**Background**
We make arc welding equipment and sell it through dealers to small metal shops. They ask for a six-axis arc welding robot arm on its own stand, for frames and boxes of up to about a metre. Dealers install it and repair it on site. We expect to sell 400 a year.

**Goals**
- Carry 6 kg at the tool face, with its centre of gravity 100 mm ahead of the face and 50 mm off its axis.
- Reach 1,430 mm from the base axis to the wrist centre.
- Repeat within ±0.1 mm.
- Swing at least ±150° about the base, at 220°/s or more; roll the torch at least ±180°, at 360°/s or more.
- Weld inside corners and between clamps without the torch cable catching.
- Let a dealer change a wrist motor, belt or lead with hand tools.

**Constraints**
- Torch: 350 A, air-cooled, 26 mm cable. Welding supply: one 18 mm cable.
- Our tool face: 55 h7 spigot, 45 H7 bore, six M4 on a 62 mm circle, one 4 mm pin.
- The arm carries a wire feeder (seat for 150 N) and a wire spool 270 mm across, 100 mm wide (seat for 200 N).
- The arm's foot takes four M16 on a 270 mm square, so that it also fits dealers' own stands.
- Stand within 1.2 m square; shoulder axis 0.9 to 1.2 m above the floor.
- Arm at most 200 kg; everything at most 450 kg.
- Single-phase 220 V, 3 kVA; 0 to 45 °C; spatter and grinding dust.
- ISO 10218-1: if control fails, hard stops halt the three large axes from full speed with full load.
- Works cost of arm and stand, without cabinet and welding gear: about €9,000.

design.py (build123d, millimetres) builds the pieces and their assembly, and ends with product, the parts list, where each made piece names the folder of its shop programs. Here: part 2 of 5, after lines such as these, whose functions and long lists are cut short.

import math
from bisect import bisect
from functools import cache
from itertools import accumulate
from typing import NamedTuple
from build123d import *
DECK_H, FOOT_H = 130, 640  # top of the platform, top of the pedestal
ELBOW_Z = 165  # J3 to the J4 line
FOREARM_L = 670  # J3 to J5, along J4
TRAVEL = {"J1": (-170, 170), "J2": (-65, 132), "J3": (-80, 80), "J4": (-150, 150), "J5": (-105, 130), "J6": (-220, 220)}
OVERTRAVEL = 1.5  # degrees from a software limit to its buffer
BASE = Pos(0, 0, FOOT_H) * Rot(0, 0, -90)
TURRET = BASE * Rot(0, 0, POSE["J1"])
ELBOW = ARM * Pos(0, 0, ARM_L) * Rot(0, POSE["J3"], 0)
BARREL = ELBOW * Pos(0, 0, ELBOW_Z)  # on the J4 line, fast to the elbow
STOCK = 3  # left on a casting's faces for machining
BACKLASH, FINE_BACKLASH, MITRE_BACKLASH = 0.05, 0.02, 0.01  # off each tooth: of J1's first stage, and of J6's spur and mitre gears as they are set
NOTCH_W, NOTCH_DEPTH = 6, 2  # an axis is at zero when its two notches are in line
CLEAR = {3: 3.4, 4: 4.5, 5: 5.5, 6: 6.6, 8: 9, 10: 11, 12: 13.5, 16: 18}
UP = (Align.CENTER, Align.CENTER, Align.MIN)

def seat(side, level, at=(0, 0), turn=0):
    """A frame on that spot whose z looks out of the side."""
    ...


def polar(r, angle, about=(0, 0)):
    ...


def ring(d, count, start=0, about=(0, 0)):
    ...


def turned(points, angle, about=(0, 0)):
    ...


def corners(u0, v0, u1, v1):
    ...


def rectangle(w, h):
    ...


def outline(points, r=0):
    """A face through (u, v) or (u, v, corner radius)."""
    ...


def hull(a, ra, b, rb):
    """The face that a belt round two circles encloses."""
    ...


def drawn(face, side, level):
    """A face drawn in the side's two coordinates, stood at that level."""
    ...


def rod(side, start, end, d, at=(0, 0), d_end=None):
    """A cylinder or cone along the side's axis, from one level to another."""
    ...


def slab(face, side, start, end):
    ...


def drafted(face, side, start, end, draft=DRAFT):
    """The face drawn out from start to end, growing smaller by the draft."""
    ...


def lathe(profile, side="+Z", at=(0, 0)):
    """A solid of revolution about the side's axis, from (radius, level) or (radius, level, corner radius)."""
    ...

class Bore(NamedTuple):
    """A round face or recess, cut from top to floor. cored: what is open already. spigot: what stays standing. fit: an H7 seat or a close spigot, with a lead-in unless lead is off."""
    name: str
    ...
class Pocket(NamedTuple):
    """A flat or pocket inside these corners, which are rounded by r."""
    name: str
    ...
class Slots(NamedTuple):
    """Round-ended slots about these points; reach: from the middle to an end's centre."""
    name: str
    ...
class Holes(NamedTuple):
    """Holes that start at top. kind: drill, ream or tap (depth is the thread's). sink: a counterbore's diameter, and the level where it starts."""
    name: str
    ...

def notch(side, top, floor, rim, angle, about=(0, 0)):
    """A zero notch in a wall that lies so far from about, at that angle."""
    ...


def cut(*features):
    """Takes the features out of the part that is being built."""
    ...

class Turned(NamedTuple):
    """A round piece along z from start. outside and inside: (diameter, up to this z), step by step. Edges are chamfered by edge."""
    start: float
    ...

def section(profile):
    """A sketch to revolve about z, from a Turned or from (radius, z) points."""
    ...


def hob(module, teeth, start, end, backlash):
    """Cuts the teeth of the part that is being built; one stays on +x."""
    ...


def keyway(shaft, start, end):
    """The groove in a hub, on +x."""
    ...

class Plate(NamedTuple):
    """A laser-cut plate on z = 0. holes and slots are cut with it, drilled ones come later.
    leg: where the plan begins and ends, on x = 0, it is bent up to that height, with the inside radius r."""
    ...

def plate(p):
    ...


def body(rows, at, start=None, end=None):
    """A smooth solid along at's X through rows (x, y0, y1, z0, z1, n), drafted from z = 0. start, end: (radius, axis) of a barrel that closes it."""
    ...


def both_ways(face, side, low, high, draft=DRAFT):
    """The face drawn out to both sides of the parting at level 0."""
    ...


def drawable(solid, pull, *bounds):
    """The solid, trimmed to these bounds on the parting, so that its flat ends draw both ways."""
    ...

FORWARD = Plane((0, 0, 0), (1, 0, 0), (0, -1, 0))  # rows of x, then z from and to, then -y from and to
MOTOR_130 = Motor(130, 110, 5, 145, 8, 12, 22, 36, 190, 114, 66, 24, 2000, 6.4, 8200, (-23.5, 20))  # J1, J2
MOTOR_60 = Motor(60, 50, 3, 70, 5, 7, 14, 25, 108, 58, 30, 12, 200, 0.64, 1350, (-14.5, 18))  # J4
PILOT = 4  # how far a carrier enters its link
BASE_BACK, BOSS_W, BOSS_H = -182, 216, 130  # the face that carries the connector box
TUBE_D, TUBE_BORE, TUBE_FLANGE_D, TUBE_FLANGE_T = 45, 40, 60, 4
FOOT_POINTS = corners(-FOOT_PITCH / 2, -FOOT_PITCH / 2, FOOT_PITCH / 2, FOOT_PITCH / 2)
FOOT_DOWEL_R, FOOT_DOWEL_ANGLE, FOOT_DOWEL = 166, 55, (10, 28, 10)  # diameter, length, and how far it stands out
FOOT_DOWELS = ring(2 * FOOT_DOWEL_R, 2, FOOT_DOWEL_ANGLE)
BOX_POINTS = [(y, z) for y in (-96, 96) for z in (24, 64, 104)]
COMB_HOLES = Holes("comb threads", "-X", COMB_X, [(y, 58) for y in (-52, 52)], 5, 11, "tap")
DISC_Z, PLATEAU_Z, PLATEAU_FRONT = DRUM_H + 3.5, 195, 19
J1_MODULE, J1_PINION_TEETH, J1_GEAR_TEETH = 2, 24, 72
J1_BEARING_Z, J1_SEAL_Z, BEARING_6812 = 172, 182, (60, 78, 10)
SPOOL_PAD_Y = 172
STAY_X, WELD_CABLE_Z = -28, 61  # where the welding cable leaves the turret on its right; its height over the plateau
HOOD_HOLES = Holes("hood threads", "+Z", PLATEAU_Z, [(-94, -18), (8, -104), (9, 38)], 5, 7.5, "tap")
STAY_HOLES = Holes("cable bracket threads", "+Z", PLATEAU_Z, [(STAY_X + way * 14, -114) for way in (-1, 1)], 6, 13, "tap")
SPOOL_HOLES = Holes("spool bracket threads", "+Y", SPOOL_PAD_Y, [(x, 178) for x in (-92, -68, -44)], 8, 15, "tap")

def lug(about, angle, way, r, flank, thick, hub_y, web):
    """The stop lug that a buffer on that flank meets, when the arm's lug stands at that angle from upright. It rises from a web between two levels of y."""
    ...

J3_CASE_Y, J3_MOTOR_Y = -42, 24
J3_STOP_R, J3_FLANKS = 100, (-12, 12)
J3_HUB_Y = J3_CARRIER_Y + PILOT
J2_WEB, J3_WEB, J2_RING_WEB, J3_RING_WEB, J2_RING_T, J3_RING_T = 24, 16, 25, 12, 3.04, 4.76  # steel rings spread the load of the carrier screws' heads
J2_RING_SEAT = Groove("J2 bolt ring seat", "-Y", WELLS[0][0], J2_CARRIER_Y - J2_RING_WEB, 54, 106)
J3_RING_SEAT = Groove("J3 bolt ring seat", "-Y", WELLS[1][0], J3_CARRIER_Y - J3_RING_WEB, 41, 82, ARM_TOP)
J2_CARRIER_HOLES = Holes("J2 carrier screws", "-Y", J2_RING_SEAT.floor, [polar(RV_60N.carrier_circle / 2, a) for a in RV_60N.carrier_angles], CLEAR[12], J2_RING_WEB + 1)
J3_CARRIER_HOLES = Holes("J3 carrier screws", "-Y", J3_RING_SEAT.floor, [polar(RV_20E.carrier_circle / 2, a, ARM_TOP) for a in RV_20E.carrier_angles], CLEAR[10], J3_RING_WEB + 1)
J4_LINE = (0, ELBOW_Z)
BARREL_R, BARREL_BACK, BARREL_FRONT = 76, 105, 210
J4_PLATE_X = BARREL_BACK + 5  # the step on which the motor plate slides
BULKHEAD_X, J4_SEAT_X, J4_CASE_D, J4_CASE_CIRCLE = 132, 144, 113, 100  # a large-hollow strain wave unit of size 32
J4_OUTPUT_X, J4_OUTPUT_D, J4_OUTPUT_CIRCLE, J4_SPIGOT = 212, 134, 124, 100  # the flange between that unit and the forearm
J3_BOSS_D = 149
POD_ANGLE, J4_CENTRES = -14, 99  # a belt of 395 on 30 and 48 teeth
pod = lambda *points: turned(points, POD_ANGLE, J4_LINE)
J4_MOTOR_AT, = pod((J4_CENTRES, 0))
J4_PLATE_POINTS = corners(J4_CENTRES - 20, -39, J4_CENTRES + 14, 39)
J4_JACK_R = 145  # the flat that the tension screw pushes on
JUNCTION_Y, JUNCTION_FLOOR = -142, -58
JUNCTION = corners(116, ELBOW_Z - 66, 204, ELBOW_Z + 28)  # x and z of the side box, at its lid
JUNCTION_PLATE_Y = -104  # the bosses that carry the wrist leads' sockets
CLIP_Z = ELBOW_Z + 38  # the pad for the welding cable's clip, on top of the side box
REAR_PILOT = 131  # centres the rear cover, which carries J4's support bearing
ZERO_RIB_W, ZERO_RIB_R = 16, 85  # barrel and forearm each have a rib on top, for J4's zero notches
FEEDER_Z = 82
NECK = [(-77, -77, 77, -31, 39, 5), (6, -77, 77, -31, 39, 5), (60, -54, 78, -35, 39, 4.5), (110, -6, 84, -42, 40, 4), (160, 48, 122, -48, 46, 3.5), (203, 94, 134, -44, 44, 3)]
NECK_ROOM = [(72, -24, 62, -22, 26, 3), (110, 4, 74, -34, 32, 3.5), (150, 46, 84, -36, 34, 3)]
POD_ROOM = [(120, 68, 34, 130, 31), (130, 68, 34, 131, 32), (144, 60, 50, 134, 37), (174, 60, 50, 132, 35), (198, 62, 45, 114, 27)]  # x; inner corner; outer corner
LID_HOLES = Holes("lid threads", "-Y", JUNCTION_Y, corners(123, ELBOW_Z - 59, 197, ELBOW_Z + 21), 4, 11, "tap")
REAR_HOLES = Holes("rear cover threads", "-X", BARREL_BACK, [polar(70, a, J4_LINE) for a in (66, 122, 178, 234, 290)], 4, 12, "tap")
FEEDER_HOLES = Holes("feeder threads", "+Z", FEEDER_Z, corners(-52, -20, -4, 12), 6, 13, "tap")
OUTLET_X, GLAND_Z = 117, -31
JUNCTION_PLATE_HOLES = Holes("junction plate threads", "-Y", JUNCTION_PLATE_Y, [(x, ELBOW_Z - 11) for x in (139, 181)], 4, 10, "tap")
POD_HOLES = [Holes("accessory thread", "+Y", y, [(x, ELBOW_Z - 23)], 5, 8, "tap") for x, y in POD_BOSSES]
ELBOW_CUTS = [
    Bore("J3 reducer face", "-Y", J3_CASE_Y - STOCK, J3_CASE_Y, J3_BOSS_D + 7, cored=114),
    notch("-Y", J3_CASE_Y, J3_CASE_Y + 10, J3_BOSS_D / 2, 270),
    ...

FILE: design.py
@cache
def elbow_skin():
    back, front = BARREL_BACK - STOCK, BARREL_FRONT + STOCK
    with BuildPart() as elbow:
        add(body(NECK, FORWARD, start=(77, "z")))
        add(rod("+Y", -15, J3_CASE_Y - STOCK, J3_BOSS_D + 2, d_end=J3_BOSS_D))
        add(drawable(rod("+X", back - 4, front + 4, 2 * BARREL_R, J4_LINE), "+Y", back - 1.5, 0, front + 1.5, 300))
        belt_pod = Solid.make_loft([drawn(hull((0, ELBOW_Z - drop), 72, pod((reach, 0))[0], r), "+X", x).outer_wire()
                                    for drop, reach, r, x in ((6, 97, 52, back - 2), (4.6, 96, 51, 176), (0, 84, 38, 212))], ruled=True)
        add(drawable(belt_pod, "+Y", back, 0, 209, 300))
        add(both_ways(outline(corners(BARREL_BACK + 1, 72, 140, 98)), "+Y", -24, 30))  # web between neck and barrel
        (x0, z0), _, (x1, z1), _ = JUNCTION
        add(drafted(outline(corners(x0 - 8, z0 - 8, x1 + 5, z1 + 11), 10), "+Y", 0, -96))  # side box
        add(drafted(outline(corners(x0 - 3, z0 - 3, x1 + 2, z1 + 3), 9), "+Y", -90, JUNCTION_Y - STOCK))
        add(drafted(outline(corners(x0 + 10, z1 - 3, x0 + 28, CLIP_Z + STOCK + 1), 5), "+Y", -50, -120))  # pad for the cable clip
        add(both_ways(outline(corners(back + 8, ELBOW_Z + 60, front + 1, ELBOW_Z + ZERO_RIB_R), 6), "+Y", -ZERO_RIB_W / 2, ZERO_RIB_W / 2, 8))  # top rib
        add([rod("+Y", f.top - 14, f.top + STOCK - 1, 19, f.points[0], 16) for f in POD_HOLES])
        add(both_ways(outline([(-64, 30), (14, 30), (8, FEEDER_Z + STOCK + 0.8), (-64, FEEDER_Z + STOCK + 0.8)], 4), "+Y", -32, 24))  # feeder seat
        for limit, way, flank in zip(TRAVEL["J3"], (-1, 1), J3_FLANKS):
            add(lug((0, 0), 180 - limit - way * OVERTRAVEL, -way, J3_STOP_R, -flank, 28, J3_HUB_Y, (J3_CASE_Y + 4, 14)))
        hollow = [(x0 + 4, z0 + 14), (x0 + 14, z0 + 14), (x0 + 14, z0 + 4), (x1 - 14, z0 + 4), (x1 - 14, z0 + 14), (x1 - 4, z0 + 14),
                  (x1 - 4, z1 - 14), (x1 - 14, z1 - 14), (x1 - 14, z1 - 4), (x0 + 14, z1 - 4), (x0 + 14, z1 - 14), (x0 + 4, z1 - 14)]
        bosses = [rod("+Y", -70, JUNCTION_PLATE_Y - STOCK, 16, p, 12) for p in JUNCTION_PLATE_HOLES.points]
        add(drafted(outline(hollow, 4), "+Y", JUNCTION_Y - STOCK - 1, JUNCTION_FLOOR).cut(rod("+X", back, front, 2 * BARREL_R, J4_LINE), *bosses), mode=Mode.SUBTRACT)
    return elbow.part


@cache
def elbow_rooms():
    """The J4 reducer's bore with the belt chamber, the J3 reducer's cavity and the hollow of the neck."""
    with BuildPart() as bore:
        add(lathe([(0, 80), (64, 82), (63, BULKHEAD_X - STOCK, 5), (35, BULKHEAD_X - STOCK), (35, J4_SEAT_X + STOCK), (53, J4_SEAT_X + STOCK), (53, J4_SEAT_X + 19),
                   (63, J4_SEAT_X + 19, 3), (63, 245), (0, 247)], "+X", J4_LINE))
        add(slab(hull(pod((40, 0))[0], 33, J4_MOTOR_AT, 33), "+X", 86, BULKHEAD_X - STOCK - 1))
        add(slab(hull(J4_LINE, 55, pod((64, 0))[0], 33.5), "+X", 86, BULKHEAD_X - STOCK - 1))  # the belt's channel flares into the bore
        plan = lambda u, v, reach, w: [(*p, r) for p, r in zip(pod((76, 0), (u, -v), (reach, -w), (reach, w), (u, v)), (30, 5, 14, 14, 5))]
        add(Solid.make_loft([drawn(outline(plan(*sizes)), "+X", x).outer_wire() for x, *sizes in POD_ROOM], ruled=True))
    return (bore.part,
            lathe([(0, -75), (57, -75), (58, J3_CASE_Y - STOCK), (58, -11), (52, -5), (52, 5, 4), (0, 5)], "+Y"),
            body(NECK_ROOM, FORWARD).fuse(drafted(hull((96, 36), 14, (122, 54), 14), "+Y", 10, 70)))


def make_elbow_housing():
    with BuildPart() as elbow:
        add(elbow_skin())
        add(elbow_rooms(), mode=Mode.SUBTRACT)
        cut(*ELBOW_CUTS)
    return elbow.part


# ---------------------------------------------------------------- forearm
J5_AT = (FOREARM_L, 0)
TIP_R, NECK_R = 50, 73
RIGHT_Y, LEFT_Y = -62, 72  # the covers' faces
RIGHT_FLOOR, LEFT_FLOOR = -52, 54  # where the motor plates slide
BOSS_Y, RIGHT_CHEEK, LEFT_CHEEK, SLOT_X = -32, -45, 64, 459
J5_MOTOR_AT, J6_MOTOR_AT, IDLER_AT = (389, 48), (340.5, 48), (433, 34)  # for belts of 660, 350 and 625
J5_CASE_D, J5_CASE_L, J5_CASE_CIRCLE = 70, 29.7, 64  # a flat strain wave unit of size 20
J5_BOSS_D, J5_CAP_D, J5_CAP_CIRCLE = 92, 83, 77  # it is screwed to a cap, and the cap to the cheek
BEARING_6810 = (50, 65, 7)  # supports J5 in the left cheek, and J4 in the rear cover
GUIDE_D, GUIDE_BORE, BUSH_D = 34, 30, 42  # the torch cable's own sleeve, and the hole for its bush at the fork
COMB_D, COMB_L, COMB_SQUEEZE = 56, 10, 0.5  # the rubber comb that holds the sleeve and grips the wrist motors' leads
PLUG_PITCH, PLUG_Z, PLUG_RISE, PLUG_PLATE_T = 10, -10, 14, 1.52  # the wrist motors' plugs lie under the right cover, in two staggered rows for the fingers
PLUG_POINTS = [(J6_MOTOR_AT[0] + k * PLUG_PITCH, PLUG_Z + k % 2 * PLUG_RISE) for k in range(-2, 2)]
SIDE = [(296, -38, 24), (388, -38, 160), (478, -16, 160), (590, -TIP_R, 200), (FOREARM_L + TIP_R, -TIP_R, TIP_R - 0.5), (FOREARM_L + TIP_R, TIP_R, TIP_R - 0.5),
        (640, TIP_R, 200), (450, 89, 260), (302, 91, 26)]
FOREARM_NECK = [(224, -70, 70, -70, 70, 2), (252, -57, 59, -59, 58, 2), (280, -44, 66, -62, 56, 2.4), (314, -34, 85, -68, 58, 4)]
FOREARM_NECK_ROOM = [(244, -42, 42, -42, 42, 2), (262, -38, 48, -46, 43, 2.1), (282, -32, 55, -49, 44, 2.4), (312, -25, 70, -45, 43, 3.6)]  # keeps the neck's wall even
COVER_POINTS = [(308, -25), (313, 79), (404, 83), (390, -29), (500, 71), (500, -14), (612, 48), (612, -43), (FOREARM_L + TIP_R - 6.5, 0)]
PLATE_POINTS = [(-15, -33), (15, -33), (31, 8)]  # the screws of a wrist motor plate, from the motor's axis
IDLER_CIRCLE = 44
IDLER_POINTS = ring(IDLER_CIRCLE, 3, 90, IDLER_AT)

J4_OUTPUT_HOLES = Holes("J4 output threads", "-X", J4_OUTPUT_X, ring(J4_OUTPUT_CIRCLE, 12, 15), 5, 14.5, "tap")
J5_CAP_THREADS = Holes("J5 cap threads", "-Y", RIGHT_Y, ring(J5_CAP_CIRCLE, 8, -10, J5_AT)[1:], 3, 8, "tap")  # they miss the belt and the cover's boss
J5_PLATE_HOLES = Holes("J5 motor plate threads", "-Y", RIGHT_FLOOR, turned(PLATE_POINTS, 0, J5_MOTOR_AT), 4, 9, "tap")
J6_PLATE_HOLES = Holes("J6 motor plate threads", "+Y", LEFT_FLOOR, turned(PLATE_POINTS, 0, J6_MOTOR_AT), 4, 9, "tap")
IDLER_HOLES = Holes("bearing seat threads", "+Y", LEFT_FLOOR, IDLER_POINTS, 4, 10, "tap")
PLUG_PLATE_HOLES = Holes("plug plate threads", "-Y", RIGHT_FLOOR, [(x, PLUG_Z - 12.5) for x in (323, 352)], 3, 8, "tap")
NECK_HOLE = Holes("neck plug thread", "-Y", -46, [(242, 33)], 8, 14, "tap", (17, -62))
RIGHT_COVER_HOLES = Holes("cover threads", "-Y", RIGHT_Y, COVER_POINTS, 4, 10.5, "tap")
LEFT_COVER_HOLES = Holes("cover threads", "+Y", LEFT_Y, COVER_POINTS, 4, 10.5, "tap")
RIGHT_WELL = [(314, -27), (363, -27), (363, 5), (432, 5), (432, 75), (354, 75), (354, 36), (314, 36)]
LEFT_WELL = [(314, 5), (384, 5), (404, -8), (477, -8), (477, 75), (322, 75), (314, 67)]
window = lambda at: corners(at[0] - 23, at[1] - 28, at[0] + 23, at[1] + 22)
J5_SEAT = Bore("J5 reducer seat", "-Y", RIGHT_Y, BOSS_Y + 1, J5_CASE_D, J5_AT, fit=True)
SUPPORT_SEAT = Bore("support bearing seat", "+Y", LEFT_Y, LEFT_CHEEK - 1, BEARING_6810[1], J5_AT, fit=True)  # right through: the outer ring floats in it
FOREARM_CUTS = [
    Pocket("cover face", "-Y", RIGHT_Y - STOCK, RIGHT_Y, corners(275, -70, 740, 112), 41),
    Pocket("J5 motor well", "-Y", RIGHT_Y, RIGHT_FLOOR, RIGHT_WELL, 5),
    Pocket("J5 motor window", "-Y", RIGHT_FLOOR, RIGHT_FLOOR + 9, window(J5_MOTOR_AT), 5),
    Pocket("plug window", "-Y", RIGHT_FLOOR, RIGHT_FLOOR + 9, corners(315, PLUG_Z - 8, 357, 33), 3),
    J5_SEAT, J5_CAP_THREADS, J5_PLATE_HOLES, PLUG_PLATE_HOLES, RIGHT_COVER_HOLES, NECK_HOLE,
    Pocket("cover face", "+Y", LEFT_Y + STOCK, LEFT_Y, corners(275, -70, 740, 112), 41),
    Pocket("J6 belt well", "+Y", LEFT_Y, LEFT_FLOOR, LEFT_WELL, 5),
    Pocket("J6 motor window", "+Y", LEFT_FLOOR, LEFT_FLOOR - 9, window(J6_MOTOR_AT), 5),
    Bore("bearing seat room", "+Y", LEFT_FLOOR, 33, 32, IDLER_AT),
    notch("+Y", LEFT_Y, LEFT_CHEEK - 1, TIP_R - 0.5, 0, J5_AT),
    SUPPORT_SEAT, J6_PLATE_HOLES, IDLER_HOLES, LEFT_COVER_HOLES,
    Bore("J4 face", "-X", J4_OUTPUT_X - 2 * STOCK, J4_OUTPUT_X, 2 * ZERO_RIB_R + 6),
    notch("-X", J4_OUTPUT_X, J4_OUTPUT_X + 12, ZERO_RIB_R, 90),
    Bore("J4 output seat", "-X", J4_OUTPUT_X, J4_OUTPUT_X + PILOT + 0.3, J4_SPIGOT, cored=42, fit=True),  # deeper than the spigot, so that only the face bears
    Bore("comb seat", "-X", J4_OUTPUT_X + PILOT, J4_OUTPUT_X + PILOT + COMB_L, COMB_D - COMB_SQUEEZE, cored=42),
    Bore("cable way", "-X", J4_OUTPUT_X + PILOT + COMB_L, 236, COMB_D - 6, cored=42),
    J4_OUTPUT_HOLES,
]


@cache
def forearm_skin():
    """The forearm as one block, before the fork is opened."""
    with BuildPart() as forearm:
        add(both_ways(outline(SIDE), "+Y", RIGHT_Y - STOCK, LEFT_Y + STOCK, 1.1))
        add(body(FOREARM_NECK, FORWARD))
        add(drawable(lathe([(0, 200), (NECK_R, 200), (NECK_R, 228, 3), (0, 240)], "+X"), "+Y", J4_OUTPUT_X - STOCK - 1.5, -100, 300, 100))
        add(both_ways(outline(corners(J4_OUTPUT_X - STOCK - 1, 50, 244, ZERO_RIB_R), 6), "+Y", -ZERO_RIB_W / 2, ZERO_RIB_W / 2, 8))  # the J4 zero lug
        add(both_ways(hull((425, 78), 9.5, (492, 74), 9.5), "+Y", RIGHT_Y - STOCK, LEFT_Y + STOCK, 1.1))  # the hump's top runs out on the cheeks
        add(lathe([(0, 385), (14, 385), (BUSH_D / 2 + 5.5, 400, 20), (BUSH_D / 2 + 5.5, SLOT_X + 5), (0, SLOT_X + 5)], "+X"))  # the belly round the torch cable's sleeve
    return forearm.part


@cache
def fork_slot():
    """The gap between the cheeks, which leaves the J5 reducer's boss standing."""
    plan = [(SLOT_X, -26, 30), (550, RIGHT_CHEEK, 200), (750, RIGHT_CHEEK, 0), (750, LEFT_CHEEK, 0), (552, LEFT_CHEEK, 200), (SLOT_X, 42, 30)]
    block = both_ways(outline(corners(440, -75, 745, 115), 10), "+Y", -50, 70)
    boss, bush_seat = rod("+Y", RIGHT_CHEEK - 1, BOSS_Y, J5_BOSS_D, J5_AT, J5_BOSS_D - 3), rod("+X", SLOT_X - 1, 490, BUSH_D + 13)
    return (slab(outline(plan), "+Z", -80, 120) & block).cut(boss).fuse(bush_seat)


@cache
def forearm_room():
    """The motors' room and the torch cable's way."""
    with BuildPart() as room:
        add(slab(outline([(304, -30), (388, -30), (448, -15), (448, 80), (310, 83)], 10), "+Y", RIGHT_FLOOR + 7, LEFT_FLOOR - 7))
        add(lathe([(0, 175), (22, 176), (22, 232), (50, 238, 4), (44, 262), (30, 292), (26, 320), (0, 320)], "+X"))
        add(body(FOREARM_NECK_ROOM, FORWARD))
        add(rod("+X", 310, 480, BUSH_D))
    return room.part


def make_forearm():
    with BuildPart() as forearm:
        add(forearm_skin())
        add([fork_slot(), forearm_room()], mode=Mode.SUBTRACT)
        cut(*FOREARM_CUTS)
    return forearm.part


COVER_H, COVER_WALL, COVER_SEAT = {-1: 21, 1: 24}, 3.5, 9.5  # the right cover and the left, which has two belts under it
GASKET_T, GASKET_SET = 1.5, 1.25  # as it is cut, and as the screws squeeze it


def cover_cuts(way):
    """A side cover stands on y = 0 and rises toward way."""
    outer, inner = ("+Y", "-Y")[::way]
    return [Pocket("rim", inner, -2 * way * STOCK, 0, corners(275, -70, 740, 112), 41),
            Holes("screw holes", outer, way * COVER_SEAT, COVER_POINTS, CLEAR[4], COVER_SEAT + 1, sink=(8, way * (COVER_H[way] + 1)))]


def cover_loft(way, *rings):
    """Through the forearm's outline, set in by so much at each height."""
    return Solid.make_loft([drawn(Face(outline(SIDE).outer_wire().offset_2d(-by)), "+Y", way * y).outer_wire() for by, y in rings], ruled=True)


@cache
def cover_room(way):
    hollow = cover_loft(way, (5.4, -STOCK), (5.8, 4), (8, 10.5), (14.5, COVER_H[way] - COVER_WALL))
    return hollow.cut(*(rod("+Y", -way * (STOCK + 2), way * COVER_H[way], 13, p, 14.5) for p in COVER_POINTS))


@cache
def cover_skin(way):
    with BuildPart() as cover:
        add(cover_loft(way, (1.4, -STOCK), (1.6, 4), (4.5, 12), (13, COVER_H[way])))
        add(cover_room(way), mode=Mode.SUBTRACT)
    return cover.part


def make_cover(way):
    with BuildPart() as cover:
        add(cover_skin(way))
        cut(*cover_cuts(way))
    return cover.part


def make_cover_gasket():
    """Keeps spatter and dust from the belts and the motors."""
    edge, inside = (Face(outline(SIDE).outer_wire().offset_2d(-by)) for by in (2.6, 7.4))
    with BuildPart() as gasket:
        extrude(edge, GASKET_T, dir=(0, 0, 1))
        add(slab(inside, "+Z", 0, GASKET_T).cut(*(rod("+Z", 0, GASKET_T, 11, p) for p in COVER_POINTS)), mode=Mode.SUBTRACT)
        cut(Holes("screw holes", "+Z", GASKET_T, COVER_POINTS, CLEAR[4], GASKET_T))
    return gasket.part


def make_right_cover():
    return make_cover(-1)


def make_left_cover():
    return make_cover(1)


# ---------------------------------------------------------------- wrist body
THIN_EAR_Y, EAR_GAP, THICK_EAR_Y = -30, 20, 62
EAR_TOP, BLOCK_BACK, BLOCK_FRONT = -42, 50, 82
BLOCK = corners(-43, -46, THICK_EAR_Y, 46)  # y and z
BLOCK_CORNER = 24
J6_MODULE, J6_PINION_TEETH, J6_GEAR_TEETH = 1, 17, 63
PINION_Y = J6_MODULE * (J6_PINION_TEETH + J6_GEAR_TEETH) / 2
PINION_AT = (PINION_Y, 0)
J6_BEARING_X, J6_BEARING = 72, (60, 76, 8)  # crossed roller
SLEEVE_D, SLEEVE_X, ECCENTRIC = 28, (21.5, 54), 0.5  # the pinion's sleeve is eccentric, and is turned until the mesh is closed
SLEEVE_FLAT, SLEEVE_SCREW_GAP = 2, 10  # two set screws on one flat turn the sleeve, and lock it
MITRE_ROOM_D, TRUNNION_PILOT, TRUNNION_CIRCLE = 34, 35, 42
J5_OUTPUT_CIRCLE, J5_SPIGOT = 24, 12

J5_OUTPUT_HOLES = Holes("J5 output screws", "+Y", -EAR_GAP - 2, ring(J5_OUTPUT_CIRCLE, 8), CLEAR[4], 12)
RETAINER_HOLES = Holes("retainer threads", "+X", BLOCK_FRONT, corners(-31, -34, 50, 34), 4, 11, "tap")
SLEEVE_HOLES = Holes("sleeve set screws", "+Z", 27, [(sum(SLEEVE_X) / 2, PINION_Y + way * SLEEVE_SCREW_GAP / 2) for way in (-1, 1)], 4, 15, "tap")
J6_INLET = Holes("J6 grease inlet", "+Z", 46, [(63, 0)], 6, 11, "tap")
TRUNNION_HOLES = Holes("trunnion threads", "+Y", THICK_EAR_Y, ring(TRUNNION_CIRCLE, 4, 45), 3, 8, "tap")
J5_OUTPUT_SEAT = Bore("J5 output seat", "-Y", THIN_EAR_Y, -EAR_GAP, J5_SPIGOT, fit=True)
SLEEVE_SEAT = Bore("sleeve seat", "-X", *SLEEVE_X, SLEEVE_D, (PINION_Y, ECCENTRIC), fit=True, lead=False)  # too deep for a chamfer mill: the sleeve has the lead-in
WRIST_CUTS = [
    Pocket("front face", "+X", BLOCK_FRONT + 2 * STOCK, BLOCK_FRONT, corners(-70, -72, 90, 72), 26),
    Bore("bearing seat", "+X", BLOCK_FRONT, J6_BEARING_X, J6_BEARING[1], fit=True),
    Bore("gear room", "+X", J6_BEARING_X, 54, 71),
    Bore("liner seat", "+X", 54, BLOCK_BACK - 2, 44, fit=True),
    RETAINER_HOLES,
    Pocket("ear top", "-X", EAR_TOP - STOCK - 1, EAR_TOP, corners(0, -45, 90, 45), 26),
    Bore("mitre gear room", "-X", EAR_TOP, SLEEVE_X[0], MITRE_ROOM_D, PINION_AT, fit=True),
    SLEEVE_SEAT,
    Bore("pinion room", "-X", SLEEVE_X[1], 69, 22.5, PINION_AT),
    Bore("ear face", "+Y", THICK_EAR_Y + STOCK + 1, THICK_EAR_Y, 82),
    Bore("trunnion seat", "+Y", THICK_EAR_Y, EAR_GAP - 2, TRUNNION_PILOT, fit=True),
    Slots("zero notch", "+Y", THICK_EAR_Y + 1, THICK_EAR_Y - NOTCH_DEPTH, [(BLOCK_BACK + 4, 0)], NOTCH_W, (4, 0)),
    Bore("screw seat", "+Y", -EAR_GAP + 2, J5_OUTPUT_HOLES.top, 32),
    J5_OUTPUT_HOLES, TRUNNION_HOLES,
    Bore("J5 output face", "-Y", THIN_EAR_Y - STOCK - 1, THIN_EAR_Y, 95),
    J5_OUTPUT_SEAT,
]


@cache
def wrist_skin():
    """A block round J6 with a thin ear for the J5 reducer and a thick one for the mitre gears."""
    (y0, z0), _, (y1, z1), _ = BLOCK
    with BuildPart() as wrist:
        add(slab(outline(BLOCK, BLOCK_CORNER), "+X", BLOCK_BACK - 2, BLOCK_FRONT + 6).intersect(
            both_ways(outline(corners(BLOCK_BACK - 0.5, y0 + 0.1, BLOCK_FRONT + STOCK + 1, y1), 2), "+Z", z0 - 1, z1 + 1)))
        add(slab(outline([(EAR_TOP - STOCK, -27, 14), (60, -27, 0), (60, 27, 0), (EAR_TOP - STOCK, 27, 14)]), "+Y", 10, 80).intersect(
            both_ways(outline([(EAR_TOP - 2, EAR_GAP, 4), (70, EAR_GAP, 0), (70, y1 - 1, 0), (30, y1 - 1, 0), (24, THICK_EAR_Y + 2.5, 0), (-24, THICK_EAR_Y + 2.5, 0), (-30, y1 - 1, 0), (EAR_TOP - 2, y1 - 1, 4)]), "+Z", -28, 28)))
        add(slab(hull((0, 0), 29, (56, 0), 34), "+Y", -40, -10).intersect(both_ways(outline(corners(-40, THIN_EAR_Y - STOCK, 70, -EAR_GAP)), "+Z", -40, 40)))
    return wrist.part


def make_wrist_body():
    with BuildPart() as wrist:
        add(wrist_skin())
        cut(*WRIST_CUTS, SLEEVE_HOLES, J6_INLET)
    return wrist.part


# ---------------------------------------------------------------- platform and pedestal
DECK_W, DECK_T, DECK_Y = 1000, 12.7, -200
POST_W, POST_WALL, RAIL_W, RAIL_WALL = 88.9, 4.76, 50.8, 3.18
# Each foot is held down by an M16 floor anchor, which the site supplies: its nut is reached with a socket through the deck and the foot. The four take the drives' peak torques
PAD_T, ACCESS_D = 9.53, 40
UNDER_DECK = DECK_H - DECK_T
POST_H, RAIL_L, POST_PITCH = UNDER_DECK - PAD_T, DECK_W - 2 * POST_W, DECK_W - POST_W
RAIL_OFFSET = (RAIL_L + RAIL_W) / 2
COLUMN_W, COLUMN_WALL = 215.9, 7.94
# Two beams of the feet's tube run fore and aft under the column's side walls, and three short ones cross them in line under its middle:
# the robot's foot tilts by 1 in 4800 under 1000 N m, and it rocks at 24 Hz or more
CROSS_BEAM_L = (RAIL_L - 2 * POST_W) / 3
BEAM_PITCH, BEAM_Z = CROSS_BEAM_L + POST_W, UNDER_DECK - POST_W / 2
CABLE_ENTRY = Bore("welding cable hole", "+Y", COLUMN_W / 2, COLUMN_W / 2 - COLUMN_WALL - 1, 40, (0, 210))  # in the column's back: the cable rises from here through J1
TOP_W, TOP_STOCK, TOP_T = 316, 19.05, 18.6
COLUMN_H = FOOT_H - TOP_T - DECK_H
POST_POINTS = turned(corners(-POST_PITCH / 2, -POST_PITCH / 2, POST_PITCH / 2, POST_PITCH / 2), 0, (0, DECK_Y))


def rounded(points, r):
    return [(*p, r) for p in points]


def square(w, r):
    return rounded(corners(-w / 2, -w / 2, w / 2, w / 2), r)


ACCESS_HOLES = Holes("ways to the anchors", "+Z", DECK_T, [(x, y - DECK_Y) for x, y in POST_POINTS], ACCESS_D, DECK_T)
DECK_VENTS = Holes("vents of the column", "+Z", DECK_T, [(way * 72, -72 - DECK_Y) for way in (-1, 1)], CLEAR[8], DECK_T)
DECK = Plate(DECK_T, square(DECK_W, 10), [Holes("drain of the column", "+Z", DECK_T, [(0, 72 - DECK_Y)], 40, DECK_T), DECK_VENTS, ACCESS_HOLES])
ANCHOR_PAD = Plate(PAD_T, square(POST_W, 9), [Holes("anchor hole", "+Z", PAD_T, [(0, 0)], CLEAR[16], PAD_T)])
TOP_PLATE = Plate(TOP_T, square(TOP_W, 28), [Holes("cable way", "+Z", TOP_T, [(0, 0)], 70, TOP_T)],
                  [Holes("foot threads", "+Z", TOP_T, FOOT_POINTS, 16, TOP_T, "tap"), Holes("dowel holes", "+Z", TOP_T, turned(FOOT_DOWELS, -90), FOOT_DOWEL[0], TOP_T, "ream")])


def box_tube(w, wall, length, *features):
    with BuildPart() as tube:
        with BuildSketch():
            RectangleRounded(w, w, 2 * wall)
            RectangleRounded(w - 2 * wall, w - 2 * wall, wall, mode=Mode.SUBTRACT)
        extrude(amount=length)
        cut(*features)
    return tube.part


def make_deck():
    return plate(DECK)


def make_anchor_pad():
    return plate(ANCHOR_PAD)


def make_platform_foot():
    return box_tube(POST_W, POST_WALL, POST_H)


def make_platform_rail():
    return box_tube(RAIL_W, RAIL_WALL, RAIL_L)


def make_platform_beam():
    return box_tube(POST_W, POST_WALL, RAIL_L)


def make_cross_beam():
    return box_tube(POST_W, POST_WALL, CROSS_BEAM_L)


def make_pedestal_column():
    return box_tube(COLUMN_W, COLUMN_WALL, COLUMN_H, CABLE_ENTRY)


def make_pedestal_plate():
    return plate(TOP_PLATE)


# ---------------------------------------------------------------- connector box: z points into the base, y up
BOX_T, BOX_W, BOX_H, BOX_DEEP, BOX_LIP, BOX_Z = 1.52, 172, 116, 100, 22, 64
BOX_RELIEF, BOX_SEAM = 2 * BOX_T + 0.5, 0.7  # how far a bend stops short of the corner; the gap between two walls, which is filled with seam sealer
BOX = BASE * Plane((BASE_BACK - GASKET_SET - BOX_DEEP, 0, BOX_Z), (0, 1, 0), (1, 0, 0)).location
SOCKETS = [(-31, -25), (-31, 25)]  # motor power and brakes, encoders
SOCKET_SIZES = [((66, 35), (83, 32)), ((52, 35), (70, 32))]  # cut-out and screws of heavy-duty connectors of size 10 B and 6 B: neither plug fits the other socket
BOARD_AT, BOARD_SIZE, BOARD_T, BOARD_Z = (51, 0), (56, 100), 1.6, 10
BOARD_POINTS = corners(-23.5, -45.5, 23.5, 45.5)
BOARD_SOCKETS = {"in": (0, 33), "battery": (20, 16), "arm": (0, -8), "J1": (-12, -33), "J2": (10, -33)}
BATTERY_Z, BATTERY_PITCH = 42, 66  # the battery is on a door in the right wall, and is changed with the controller on
DOOR_SIZE, DOOR_WINDOW, DOOR_POINTS = (112, 52), (82, 36), corners(-49, -15, 49, 15)
DOOR = BOX * seat("-X", -BOX_W / 2 - GASKET_SET, (0, BATTERY_Z))

LIP_HOLES = Holes("lip holes", "-Z", BOX_DEEP - BOX_T, [(y, z - BOX_Z) for y, z in BOX_POINTS], 5, BOX_T)
SOCKET_WINDOWS = [Pocket("socket window", "+Z", BOX_T, 0, turned(rectangle(*cutout), 0, at), 2) for at, (cutout, _) in zip(SOCKETS, SOCKET_SIZES)]
SOCKET_HOLES = Holes("socket screws", "-Z", 0, [p for at, (_, pitch) in zip(SOCKETS, SOCKET_SIZES) for p in turned(rectangle(*pitch), 0, at)], CLEAR[4], BOX_T)
STANDOFF_HOLES = Holes("standoff holes", "-Z", 0, turned(BOARD_POINTS, 0, BOARD_AT), 4.2, BOX_T)
BATTERY_WINDOW = Pocket("battery window", "-X", -BOX_W / 2, BOX_T - BOX_W / 2, turned(rectangle(*DOOR_WINDOW), 0, (0, BATTERY_Z)), 4)
CLINCH_HOLES = Holes("clinch nut holes", "-X", -BOX_W / 2, turned(DOOR_POINTS, 0, (0, BATTERY_Z)), 5.4, BOX_T)

BATTERY_HOLES = Holes("battery screws", "+Z", BOX_T, [(way * BATTERY_PITCH / 2, 0) for way in (-1, 1)], CLEAR[4], BOX_T)
DOOR_HOLES = Holes("screw holes", "+Z", BOX_T, DOOR_POINTS, CLEAR[4], BOX_T)
BATTERY_DOOR = Plate(BOX_T, rounded(rectangle(*DOOR_SIZE), 5), [BATTERY_HOLES, DOOR_HOLES])
DOOR_GASKET = Plate(GASKET_T, BATTERY_DOOR.plan, [Pocket("window", "+Z", GASKET_T, 0, rectangle(*DOOR_WINDOW), 4), DOOR_HOLES._replace(top=GASKET_T, depth=GASKET_T)])
EARTH_HOLE = Holes("earth stud hole", "-Y", -BOX_H / 2, [(-60, 78)], 5, BOX_T)
BOX_GASKET = Plate(GASKET_T, rounded(corners(-BOX_W / 2 - BOX_LIP, -BOX_H / 2 - 4, BOX_W / 2 + BOX_LIP, BOX_H / 2 + 4), 4),
                   [Pocket("window", "+Z", GASKET_T, 0, corners(-82, -53, 82, 53), 8), Holes("screw holes", "+Z", GASKET_T, LIP_HOLES.points, 5, GASKET_T)])


def make_connector_box():
    """A hat of sheet with a roof and a floor bent from its back."""
    t, w, h = BOX_T, BOX_W / 2, BOX_H / 2
    mirrored = lambda half: half + [(-p[0], *p[1:]) for p in half[::-1]]
    hat = mirrored([(w, 0, 2 * t), (w, BOX_DEEP - t, t), (w + BOX_LIP, BOX_DEEP - t), (w + BOX_LIP, BOX_DEEP), (w - t, BOX_DEEP, 2 * t), (w - t, t, t)])
    channel = mirrored([(h, 0, 2 * t), (h, BOX_DEEP), (h - t, BOX_DEEP), (h - t, t, t)])
    with BuildPart() as box:
        for bent, side, half, wide in ((hat, "+Y", h, h), (channel, "+X", w, w - t - BOX_SEAM)):
            add(slab(outline(bent), side, BOX_RELIEF - half, half - BOX_RELIEF))
            add(slab(outline(bent), side, -wide, wide).split(Plane.XY.offset(BOX_RELIEF)))
        cut(*SOCKET_WINDOWS, BATTERY_WINDOW, LIP_HOLES, SOCKET_HOLES, STANDOFF_HOLES, CLINCH_HOLES, EARTH_HOLE)
    return box.part


COMB_T, LANE_Z = 6.35, 19
LANES = {"arm": (-42, 9), "J2": (-30, 6), "J1": (-19, 6), "arm power": (-5, 11), "J1 power": (11, 9), "J2 power": (26, 9)}  # y and diameter of each cable under the deck


def comb_slot(y, d):
    w = d / 2 - 0.25
    return [(y - w, 13), (y - w, LANE_Z + d / 2, w - 0.25), (y + w, LANE_Z + d / 2, w - 0.25), (y + w, 13)]


COMB = Plate(COMB_T, [(-64, 13, 9), *(p for lane in LANES.values() for p in comb_slot(*lane)), (64, 13, 9), (64, 70, 9), (-64, 70, 9)],
             [Holes("screw holes", "+Z", COMB_T, COMB_HOLES.points, CLEAR[5], COMB_T)])


def make_cable_comb():
    """Pinches the six cables on the fixed side of J1."""
    return plate(COMB)


def make_box_gasket():
    return plate(BOX_GASKET)


def make_battery_door():
    return plate(BATTERY_DOOR)


def make_door_gasket():
    return plate(DOOR_GASKET)


def make_encoder_board():
    with BuildPart() as board:
        with BuildSketch():
            Rectangle(*BOARD_SIZE)
            with Locations(BOARD_POINTS):
                Circle(1.6, mode=Mode.SUBTRACT)
        extrude(amount=BOARD_T)
    return board.part


# ---------------------------------------------------------------- J1 gears and cable tube
TUBE_L, PRESS = 140, 0.08  # the flange is pressed into its seat, and the reducer shuts it in
CABLE_TUBE = Turned(0, [(TUBE_FLANGE_D + PRESS, TUBE_FLANGE_T - 0.1), (TUBE_D, TUBE_L)], [(TUBE_BORE, TUBE_L)], 0.6)
J1_GEAR_Z, J1_GEAR_FACE, J1_INPUT_D, J1_INPUT_CIRCLE = 151, 16, 118, 102  # the driver passes the bearing on the gear's hub
BEARING_6800, BEARING_6900, BEARING_3000 = (10, 19, 5), (10, 22, 6), (10, 26, 12)
CENTRE_GEAR = Turned(0, [(J1_MODULE * (J1_GEAR_TEETH + 2), J1_GEAR_FACE), (65, J1_BEARING_Z - J1_GEAR_Z), (BEARING_6812[0], J1_SEAL_Z - J1_GEAR_Z)],
                     [(J1_INPUT_D, 2), (TUBE_D + 3, J1_SEAL_Z - J1_GEAR_Z)], 0.5)
CENTRE_GEAR_HOLES = Holes("input screws", "+Z", J1_GEAR_FACE - 6.5, ring(J1_INPUT_CIRCLE, 6), CLEAR[6], 8, sink=(11, J1_GEAR_FACE))
J1_PINION_Z, J1_PINION_FACE, J1_PINION_L = J1_GEAR_Z - 1, J1_GEAR_FACE + 2, 34
J1_WASHER_SEAT = PLATEAU_Z - MOTOR_130.shaft_l - J1_PINION_Z - 0.2
J1_PINION = Turned(0, [(J1_MODULE * (J1_PINION_TEETH + 2), J1_PINION_FACE), (38, J1_PINION_L)], [(30, J1_WASHER_SEAT), (MOTOR_130.shaft, J1_PINION_L)], 0.5)


def round_piece(shape, *features):
    with BuildPart() as piece:
        revolve(section(shape), Axis.Z)
        cut(*features)
    return piece.part


def make_cable_tube():
    return round_piece(CABLE_TUBE)


def make_centre_gear():
    with BuildPart() as gear:
        revolve(section(CENTRE_GEAR), Axis.Z)
        hob(J1_MODULE, J1_GEAR_TEETH, 0, J1_GEAR_FACE, BACKLASH)
        cut(CENTRE_GEAR_HOLES)
    return gear.part


def make_j1_pinion():
    with BuildPart() as pinion:
        revolve(section(J1_PINION), Axis.Z)
        hob(J1_MODULE, J1_PINION_TEETH, 0, J1_PINION_FACE, BACKLASH)
        add(keyway(MOTOR_130.shaft, 0, J1_PINION_L), mode=Mode.SUBTRACT)
    return pinion.part


# ---------------------------------------------------------------- on the turret and the lower arm: hood, brackets, clamps
HOOD_H, HOOD_WALL, HOOD_EAR = 92, 4, 9
HOOD_PLAN = [(30, 29), (-12, 29), (-69, -28), (-104, -28), (-104, -64), (-74, -94), (30, -94)]
HOOD_EAR_ROOTS = [(-90, -31), (2, -95), (3, 25)]
GROMMET_WALL, GROMMET_GRIP = 4, 0.4  # the grommets are split, and their seats pass the leads' plugs; each lead has a hole of its own, so much under its size
HOOD_LEADS = {"J1 power": ((-8, 7), 9), "J1": ((-9, -7), 6), "J2 power": ((8, 7), 9), "J2": ((5, -9), 6)}  # place in the grommet, and diameter
ELBOW_LEADS = [*zip(ring(18, 8), (5, 4.5, 4.5, 5, 5, 5, 6, 5)), ((0, 0), 3.5)]
HOOD_GLAND = Holes("gland thread", "-X", -108, [(-54, 48)], 32, 20, "tap")
HOOD_GROMMET = Bore("grommet hole", "+Z", HOOD_H + 2, HOOD_H - HOOD_WALL - 2, 38, (-6, -20))
HOOD_OUTLET = Bore("welding cable hole", "-Y", -95, -85, 28, (STAY_X, WELD_CABLE_Z))
HOOD_SIDE_Y, HOOD_LEAN = -91.8, 1.9  # the wall at that hole
HOOD_SCREWS = Holes("screw holes", "+Z", HOOD_EAR - 1, HOOD_HOLES.points, CLEAR[5], HOOD_EAR, sink=(10, HOOD_EAR + 1))
HOOD_CUTS = [
    Pocket("rim", "-Z", -2 * STOCK, 0, corners(-150, -140, 60, 75), 26),
    Pocket("relief over the turret's unmilled front", "-Z", 0, 6.5, corners(17.5, -104, 45, 45), 5),
    Bore("room round the cable tube", "-Z", 0, 8, TUBE_D + 5, cored=TUBE_D),
    Bore("gland face", "-X", HOOD_GLAND.top - STOCK, HOOD_GLAND.top, 46, HOOD_GLAND.points[0]),
    HOOD_GROMMET, HOOD_OUTLET, HOOD_GLAND, HOOD_SCREWS,
]


def hood_loft(*rings):
    return Solid.make_loft([drawn(Face(outline(HOOD_PLAN, 14).outer_wire().offset_2d(-by)), "+Z", z).outer_wire() for by, z in rings], ruled=True)


def hood_room():
    return hood_loft((4.1, -STOCK), (7, HOOD_H - 8), (10, HOOD_H - HOOD_WALL))


@cache
def hood_skin():
    """Covers the mouth of the cable tube, and carries the harness's gland."""
    with BuildPart() as hood:
        add(hood_loft((0.1, -STOCK), (3, HOOD_H - 6), (7.5, HOOD_H)))
        add([drafted(hull(p, 8, root, 9), "+Z", -STOCK, HOOD_EAR, 3) for p, root in zip(HOOD_HOLES.points, HOOD_EAR_ROOTS)])
        add(drafted(outline(corners(HOOD_GLAND.top - 3.5, -78, -80, -30), 5), "+Z", -STOCK, 73))  # pad for the gland
        add(hood_room(), mode=Mode.SUBTRACT)
    return hood.part


def make_turret_hood():
    with BuildPart() as hood:
        add(hood_skin())
        cut(*HOOD_CUTS)
    return hood.part


PLATE_T, PLATE_R, BRACKET_T, BRACKET_R = 4.76, 6, 6.35, 9
STAY_Y, STAY_W = -136, 56
STAY = TURRET * Plane((STAY_X, STAY_Y, PLATEAU_Z), (0, -1, 0), (0, 0, 1)).location
STAY_GLAND = Holes("gland hole", "+X", BRACKET_R + BRACKET_T, [(0, WELD_CABLE_Z)], 32.5, BRACKET_T)
CABLE_BRACKET = Plate(BRACKET_T, [(0, -STAY_W / 2), (-10, -STAY_W / 2), (-36, -22, 6), (-36, 22, 6), (-10, STAY_W / 2), (0, STAY_W / 2)],
                      [Holes("foot screws", "+Z", BRACKET_T, [(STAY_Y - y, x - STAY_X) for x, y in STAY_HOLES.points], CLEAR[6], BRACKET_T), STAY_GLAND], [], WELD_CABLE_Z + STAY_W / 2, BRACKET_R)

SPOOL_AT, SPOOL_T = (-70, 455), 7.94
SPOOL_Y = SPOOL_PAD_Y + SPOOL_T
GUIDE_LEAN, GUIDE_SPINDLE, GUIDE_PIN, INLET_Z = 60, (-148, -80), (-163, -106), 66  # the guide leans back, so that the wire enters it on a tangent of the half-full spool
by_guide = lambda p: turned([(p[0] - GUIDE_SPINDLE[0], GUIDE_SPINDLE[1] - p[1])], 90 + GUIDE_LEAN, SPOOL_AT)[0]
GUIDE = TURRET * seat("+Y", SPOOL_PAD_Y - BRACKET_T, by_guide((0, 0)), -90 - GUIDE_LEAN)
INLET_HOLE = Holes("inlet hole", "+X", BRACKET_R + BRACKET_T, [(0, INLET_Z)], 12.5, BRACKET_T)
WIRE_GUIDE = Plate(BRACKET_T, [(0, -25), (-25, -25, 20), (-150, -126, 20), (-186, -116, 14), (-176, -56, 30), (-60, 25, 40), (0, 25)],
                   [Holes("spindle hole", "+Z", BRACKET_T, [GUIDE_SPINDLE], 12.5, BRACKET_T), Holes("screw hole", "+Z", BRACKET_T, [GUIDE_PIN], CLEAR[6], BRACKET_T), INLET_HOLE], [], INLET_Z + 16, BRACKET_R)
GUIDE_THREAD = Holes("guide thread", "+Z", SPOOL_T, [by_guide(GUIDE_PIN)], 6, SPOOL_T, "tap")
SPOOL_BRACKET = Plate(SPOOL_T, [(-108, 164, 8), (-28, 164, 8), (-38, 487, 30), (-102, 487, 30)],
                      [Holes("foot screws", "+Z", SPOOL_T, SPOOL_HOLES.points, CLEAR[8], SPOOL_T), Holes("spindle hole", "+Z", SPOOL_T, [SPOOL_AT], 12.5, SPOOL_T)], [GUIDE_THREAD])

HARNESS_D, WELD_CABLE_D, CLAMP_T, CLAMP_H, CLAMP_SPAN = 24, 18, 12.7, 34, 22
LINING, PINCH = 2, 1  # each cable lies in a slit rubber sleeve
CLAMPED = [(-CLAMP_SPAN, HARNESS_D), (CLAMP_SPAN, WELD_CABLE_D)]
CLIP_REACH, CLIP_W, CLIP_T, CLIP_LINING, CLIP_ANGLE = 20, 12, 2, 3, 58  # the clip that holds the welding cable on the elbow; from its screw to the cable


def clamp_slot(x, d):
    r = d / 2 + LINING
    return [(x - r, 0), (x - r, 2 * r - PINCH, r - 0.5), (x + r, 2 * r - PINCH, r - 0.5), (x + r, 0)]


CLAMP = Plate(CLAMP_T, [(-41, 0), *(p for cable in CLAMPED for p in clamp_slot(*cable)), (38, 0), (38, CLAMP_H, 16), (-41, CLAMP_H, 17)],
              [], [Holes("screw hole", "+Y", CLAMP_H, [(0, CLAMP_T / 2)], CLEAR[6], CLAMP_H)])


def make_cable_bracket():
    return plate(CABLE_BRACKET)


def make_spool_bracket():
    return plate(SPOOL_BRACKET)


def make_wire_guide():
    return plate(WIRE_GUIDE)


def ring_holes(groove, screw_holes, t):
    return [Holes("bore", "+Z", t, [(0, 0)], groove.inner + 1, t), Holes("screw holes", "+Z", t, turned(screw_holes.points, 0, [-v for v in groove.at]), screw_holes.d, t)]


def bolt_ring(groove, screw_holes, t):
    with BuildPart() as washer:
        Cylinder(groove.outer / 2 - 0.5, t, align=UP)
        cut(*ring_holes(groove, screw_holes, t))
    return washer.part


def make_bolt_ring():
    return bolt_ring(J2_RING_SEAT, J2_CARRIER_HOLES, J2_RING_T)


def make_j3_bolt_ring():
    return bolt_ring(J3_RING_SEAT, J3_CARRIER_HOLES, J3_RING_T)


def make_cable_clamp():
    """A saddle over harness and welding cable."""
    return plate(CLAMP)


# ---------------------------------------------------------------- pulleys for HTD 5M belts
BELT_PITCH, BELT_W, WIDE_BELT_W, BELT_T, PITCH_LINE = 5, 9, 12, 1.6, 0.57
BELT_PLAY, RIM_T = 1.5, 1
PULLEY_W, WIDE_PULLEY_W = BELT_W + BELT_PLAY, WIDE_BELT_W + BELT_PLAY
GROOVE_DEPTH, GROOVE_R, GROOVE_FLARE, GROOVE_TIP_R = 2.16, 1.6, 6, 0.48  # ISO 13050, H5M
J4_BELT_X = J4_PLATE_X + 1.5  # the motor pulley's rim
J4_INPUT_X, J4_INPUT_D, J4_INPUT_BORE, J4_INPUT_CIRCLE = 137.5, 68, 55, 62.5  # the end of the J4 reducer's hollow input


class Pulley(NamedTuple):
    """Teeth from z = 0 on one rim; its mate has the rim on the other side. With a screw it is keyed: the keyway lies on +x, the set screw on -x.
    hub: steps beyond the teeth. back: diameter and end of a hub behind the rim."""
    teeth: int
    bore: list
    screw: int = 0
    hub: list = ()
    back: tuple = ()
    w: float = PULLEY_W

    @property
    def r(self):
        return round(self.teeth * BELT_PITCH / math.pi / 2 - PITCH_LINE, 2)

    @property
    def blank(self):
        steps = [(round(2 * self.r + 4.5), 0), (2 * self.r, self.w), *self.hub]
        return Turned(self.back[1], [(self.back[0], -RIM_T), *steps], self.bore, 0.2) if self.back else Turned(-RIM_T, steps, self.bore, 0.2)

    @property
    def set_screw(self):
        r, z = (self.hub[0][0] / 2, (self.w + self.hub[0][1]) / 2) if self.hub else (self.r, self.w / 2)
        return Holes("set screw thread", "-X", -r, [(0, z)], self.screw, r - self.bore[0][0] / 2 + 1, "tap")

    @property
    def flank(self):
        """Half of the groove on +x: the end of its round floor, the end of the flared flank, and the middle and end of the rounded tip."""
        floor = (self.r - GROOVE_DEPTH + GROOVE_R, 0)
        u, v = turned([polar(GROOVE_R + GROOVE_TIP_R, 90 + GROOVE_FLARE, floor)], -GROOVE_FLARE)[0]
        length = math.sqrt((self.r - GROOVE_TIP_R) ** 2 - v * v) - u
        tip, = turned([(u + length, v)], GROOVE_FLARE)
        first, last = GROOVE_FLARE - 90, math.degrees(math.atan2(tip[1], tip[0]))
        return [polar(GROOVE_R, 90 + GROOVE_FLARE, floor), *(polar(GROOVE_TIP_R, a, tip) for a in (first, (first + last) / 2, last))]


# The plain pulleys are bought. At J6's peak torque its second belt pulls 170 N of the 210 that it bears.
# Pulley 40, of steel, slides on over its key: it covers the trunnion's screws, so it goes on last and comes off to shim the mitre gears.
PULLEY_14 = Pulley(14, [(8, PULLEY_W)], 3)
PULLEY_18 = Pulley(18, [(8, WIDE_PULLEY_W)], 3, w=WIDE_PULLEY_W)
PULLEY_22 = Pulley(22, [(8, PULLEY_W)], 3)
PULLEY_30 = Pulley(30, [(MOTOR_60.shaft, PULLEY_W)], 3)
PULLEY_40 = Pulley(40, [(10, WIDE_PULLEY_W)], 3, w=WIDE_PULLEY_W)
IDLER_PULLEY = Pulley(48, [(10, PULLEY_W + 6)], 3, [(22, PULLEY_W + 5.5), (13, PULLEY_W + 6)])
J4_PULLEY_BACK = J4_BELT_X + PULLEY_W - J4_INPUT_X
J4_PULLEY = Pulley(48, [(J4_INPUT_D + 0.03, J4_PULLEY_BACK), (J4_INPUT_BORE, PULLEY_W)], back=(74, J4_PULLEY_BACK - 2))
J4_PULLEY_HOLES = Holes("input screws", "+Z", PULLEY_W, ring(J4_INPUT_CIRCLE, 6), CLEAR[3], PULLEY_W - J4_PULLEY_BACK)
IDLER_WINDOWS = Holes("ways to the seat's screws", "+Z", PULLEY_W, ring(IDLER_CIRCLE, 3, 90), 12, PULLEY_W + RIM_T)


def pulley_teeth(p):
    """The toothed outline, with a groove on +x."""
    step, edges = 360 / p.teeth, []
    for k in range(p.teeth):
        before, after, following = (turned([(u, way * v) for u, v in p.flank], n * step) for way, n in ((-1, k), (1, k), (-1, k + 1)))
        edges += [Edge.make_three_point_arc(*before[:0:-1]), Edge.make_line(before[1], before[0]), Edge.make_three_point_arc(before[0], polar(p.r - GROOVE_DEPTH, k * step), after[0]),
                  Edge.make_line(*after[:2]), Edge.make_three_point_arc(*after[1:]), Edge.make_three_point_arc(after[3], polar(p.r, (k + 0.5) * step), following[3])]
    return Wire(edges)


def pulley(p, *features):
    with BuildPart() as wheel:
        revolve(section(p.blank), Axis.Z)
        add(slab(Face(Wire.make_circle(p.r + 5), [pulley_teeth(p)]), "+Z", 0, p.w), mode=Mode.SUBTRACT)
        cut(*features)
        if p.screw:
            add(keyway(p.bore[0][0], p.blank.start, p.blank.end), mode=Mode.SUBTRACT)
            cut(p.set_screw)
    return wheel.part


def make_idler_pulley():
    return pulley(IDLER_PULLEY, IDLER_WINDOWS)


def make_j4_pulley():
    return pulley(J4_PULLEY, J4_PULLEY_HOLES)


# ---------------------------------------------------------------- on the elbow: motor plate, covers, feeder bracket
SLIDE = 2  # each way, to tension a belt
J4_JACK_Z = 21
J4_PLATE_AT = ELBOW * seat("+X", J4_PLATE_X - PLATE_T, pod((J4_JACK_R, 0))[0], POD_ANGLE)
J4_PILOT = (J4_CENTRES - J4_JACK_R, 0)
J4_MOTOR_THREADS = Holes("motor threads", "-Z", 0, ring(MOTOR_60.circle, 4, 45, J4_PILOT), 5, PLATE_T, "tap")
J4_JACK_HOLE = Holes("tension screw thread", "+X", PLATE_R + PLATE_T, [(0, J4_JACK_Z)], 4, PLATE_T, "tap")
J4_PLATE = Plate(PLATE_T, [(0, -12), (-5, -12), (-9, -28, 6), (-30, -49, 14), (-96, -49, 3), (-96, 49, 3), (-30, 49, 14), (-9, 28, 6), (-5, 12), (0, 12)],
                 [Holes("motor pilot", "+Z", PLATE_T, [J4_PILOT], MOTOR_60.pilot + 0.4, PLATE_T),
                  Slots("slots", "+Z", PLATE_T, 0, [(u - J4_JACK_R, v) for u, v in J4_PLATE_POINTS], CLEAR[5], (SLIDE, 0))], [J4_MOTOR_THREADS, J4_JACK_HOLE], J4_JACK_Z + 7, PLATE_R)

OIL_SEAL = (TUBE_D, 58, 7)
REAR_STOCK, REAR_T, REAR_EDGE = 12.7, 10.7, 62
REAR_BEARING_SEAT = Bore("support bearing seat", "+Z", REAR_STOCK, -0.5, BEARING_6810[1], cored=60, fit=True)  # right through: the outer ring floats in it
REAR_SCREWS = Holes("screw holes", "+Z", REAR_T, [(y, z - ELBOW_Z) for y, z in REAR_HOLES.points], CLEAR[4], REAR_T + 0.5)
REAR_CUTS = [Bore("flange", "+Z", REAR_STOCK, REAR_T, 2 * BARREL_R + 10, fit=True, spigot=REAR_PILOT - 0.02),
             Pocket("relief over the motor plate", "+Z", REAR_STOCK, REAR_T, turned(corners(44, -64, 76, 64), POD_ANGLE), 10), REAR_BEARING_SEAT, REAR_SCREWS]
LID_T = 6.35
LID_PLAN = rounded([(x, z - ELBOW_Z) for x, z in JUNCTION], 7)
LID_SCREWS = Holes("screw holes", "+Z", LID_T, [(x, z - ELBOW_Z) for x, z in LID_HOLES.points], CLEAR[4], LID_T)
LID_GLAND = Holes("gland thread", "+Z", LID_T, [(160, GLAND_Z)], 32, LID_T, "tap")
LID = Plate(LID_T, LID_PLAN, [], [LID_GLAND, LID_SCREWS])
LID_GASKET = Plate(GASKET_T, LID_PLAN, [Pocket("window", "+Z", GASKET_T, 0, corners(130, -60, 190, 22), 3), LID_SCREWS._replace(top=GASKET_T, depth=GASKET_T)])
PANEL_DEEP, PANEL_PLUG_H = 8, 14  # a small socket's depth behind its plate, and its plug's height


class Connector(NamedTuple):
    """A small panel connector: its place on the plate, its cut-out, and what keeps any other plug out of it."""
    at: tuple
    size: tuple
    poles: str
    code: str


def socket_plate(plan, connectors, threads):
    windows = [Pocket("socket window", "+Z", PLUG_PLATE_T, 0, turned(rectangle(*c.size), 0, c.at), 0.5) for c in connectors.values()]
    return Plate(PLUG_PLATE_T, rounded(plan, 5), [*windows, Holes("screw holes", "+Z", PLUG_PLATE_T, threads.points, CLEAR[threads.d], PLUG_PLATE_T)])


# The wrist's leads are unplugged from the harness here, to change J4's belt or take the forearm off
JUNCTION_CONNECTORS = {"Wrist power": Connector((147, ELBOW_Z + 6), (10, 19), "12 poles of 3 A, 250 V", "A"), "Wrist encoder": Connector((173, ELBOW_Z + 6), (9, 16), "16 poles of 1 A with screen", "B")}
JUNCTION_PLATE = socket_plate(corners(133, ELBOW_Z - 17, 187, ELBOW_Z + 20), JUNCTION_CONNECTORS, JUNCTION_PLATE_HOLES)

INSULATOR_D, INSULATOR_H = 19, 20
FEEDER_BACK, FEEDER_FRONT, FEEDER_W, FEEDER_H = -105, 25, 70, 104
FEEDER_BRACKET_Z = FEEDER_Z + INSULATOR_H - ELBOW_Z
FEEDER_BRACKET_AT = BARREL * Pos(FEEDER_BACK + BRACKET_R, 0, FEEDER_BRACKET_Z) * Rot(0, 0, 180)
FEEDER_FOOT = Holes("insulator screws", "+Z", BRACKET_T, [(FEEDER_BACK + BRACKET_R - x, -y) for x, y in FEEDER_HOLES.points], CLEAR[6], BRACKET_T)
FEEDER_SCREWS = Holes("feeder screws", "+X", BRACKET_R + BRACKET_T, [(y, 36) for y in (-22, 0, 22)], CLEAR[6], BRACKET_T)
FEEDER_BRACKET = Plate(BRACKET_T, [(0, -36), (-107, -36, 8), (-107, 36, 8), (0, 36)], [FEEDER_FOOT, FEEDER_SCREWS], [], 50, BRACKET_R)


def make_j4_motor_plate():
    return plate(J4_PLATE)


def rear_cover_blank():
    with BuildPart() as blank:
        with BuildSketch():
            Circle(BARREL_R)
            with Locations(Rot(0, 0, POD_ANGLE) * Pos(REAR_EDGE, 0)):
                Rectangle(BARREL_R, 2 * BARREL_R, align=(Align.MIN, Align.CENTER), mode=Mode.SUBTRACT)
            Circle(REAR_BEARING_SEAT.cored / 2, mode=Mode.SUBTRACT)
        extrude(amount=REAR_STOCK)
    return blank.part


def make_rear_cover():
    """Closes the belt chamber and carries J4's support bearing; it laps over the motor plate."""
    with BuildPart() as cover:
        add(rear_cover_blank())
        cut(*REAR_CUTS)
    return cover.part


def make_junction_plate():
    return plate(JUNCTION_PLATE)


def make_junction_lid():
    return plate(LID)


def make_lid_gasket():
    return plate(LID_GASKET)


def make_feeder_bracket():
    return plate(FEEDER_BRACKET)


# ---------------------------------------------------------------- the ways through J4, with the barrel's x as z
J4_FACE_X, J4_FACE_PILOT, J4_FACE_CIRCLE = 200, 72, 86  # the reducer's output
# The forearm hangs on two bearings 90 apart: the reducer's crossed roller, and a ball bearing on the hollow shaft's tail. That takes over half of the tilt,
# with 1.5 kN of its 6, and leaves the reducer 65 N m in an ordinary move and 100 at J3's peak torque, of the 129 that it allows.
J4_FRONT, J4_TUBE_X, J4_SUPPORT_X, J4_TUBE_D, J4_TUBE_BORE = J4_OUTPUT_X + PILOT, 93, 97, 53, 46
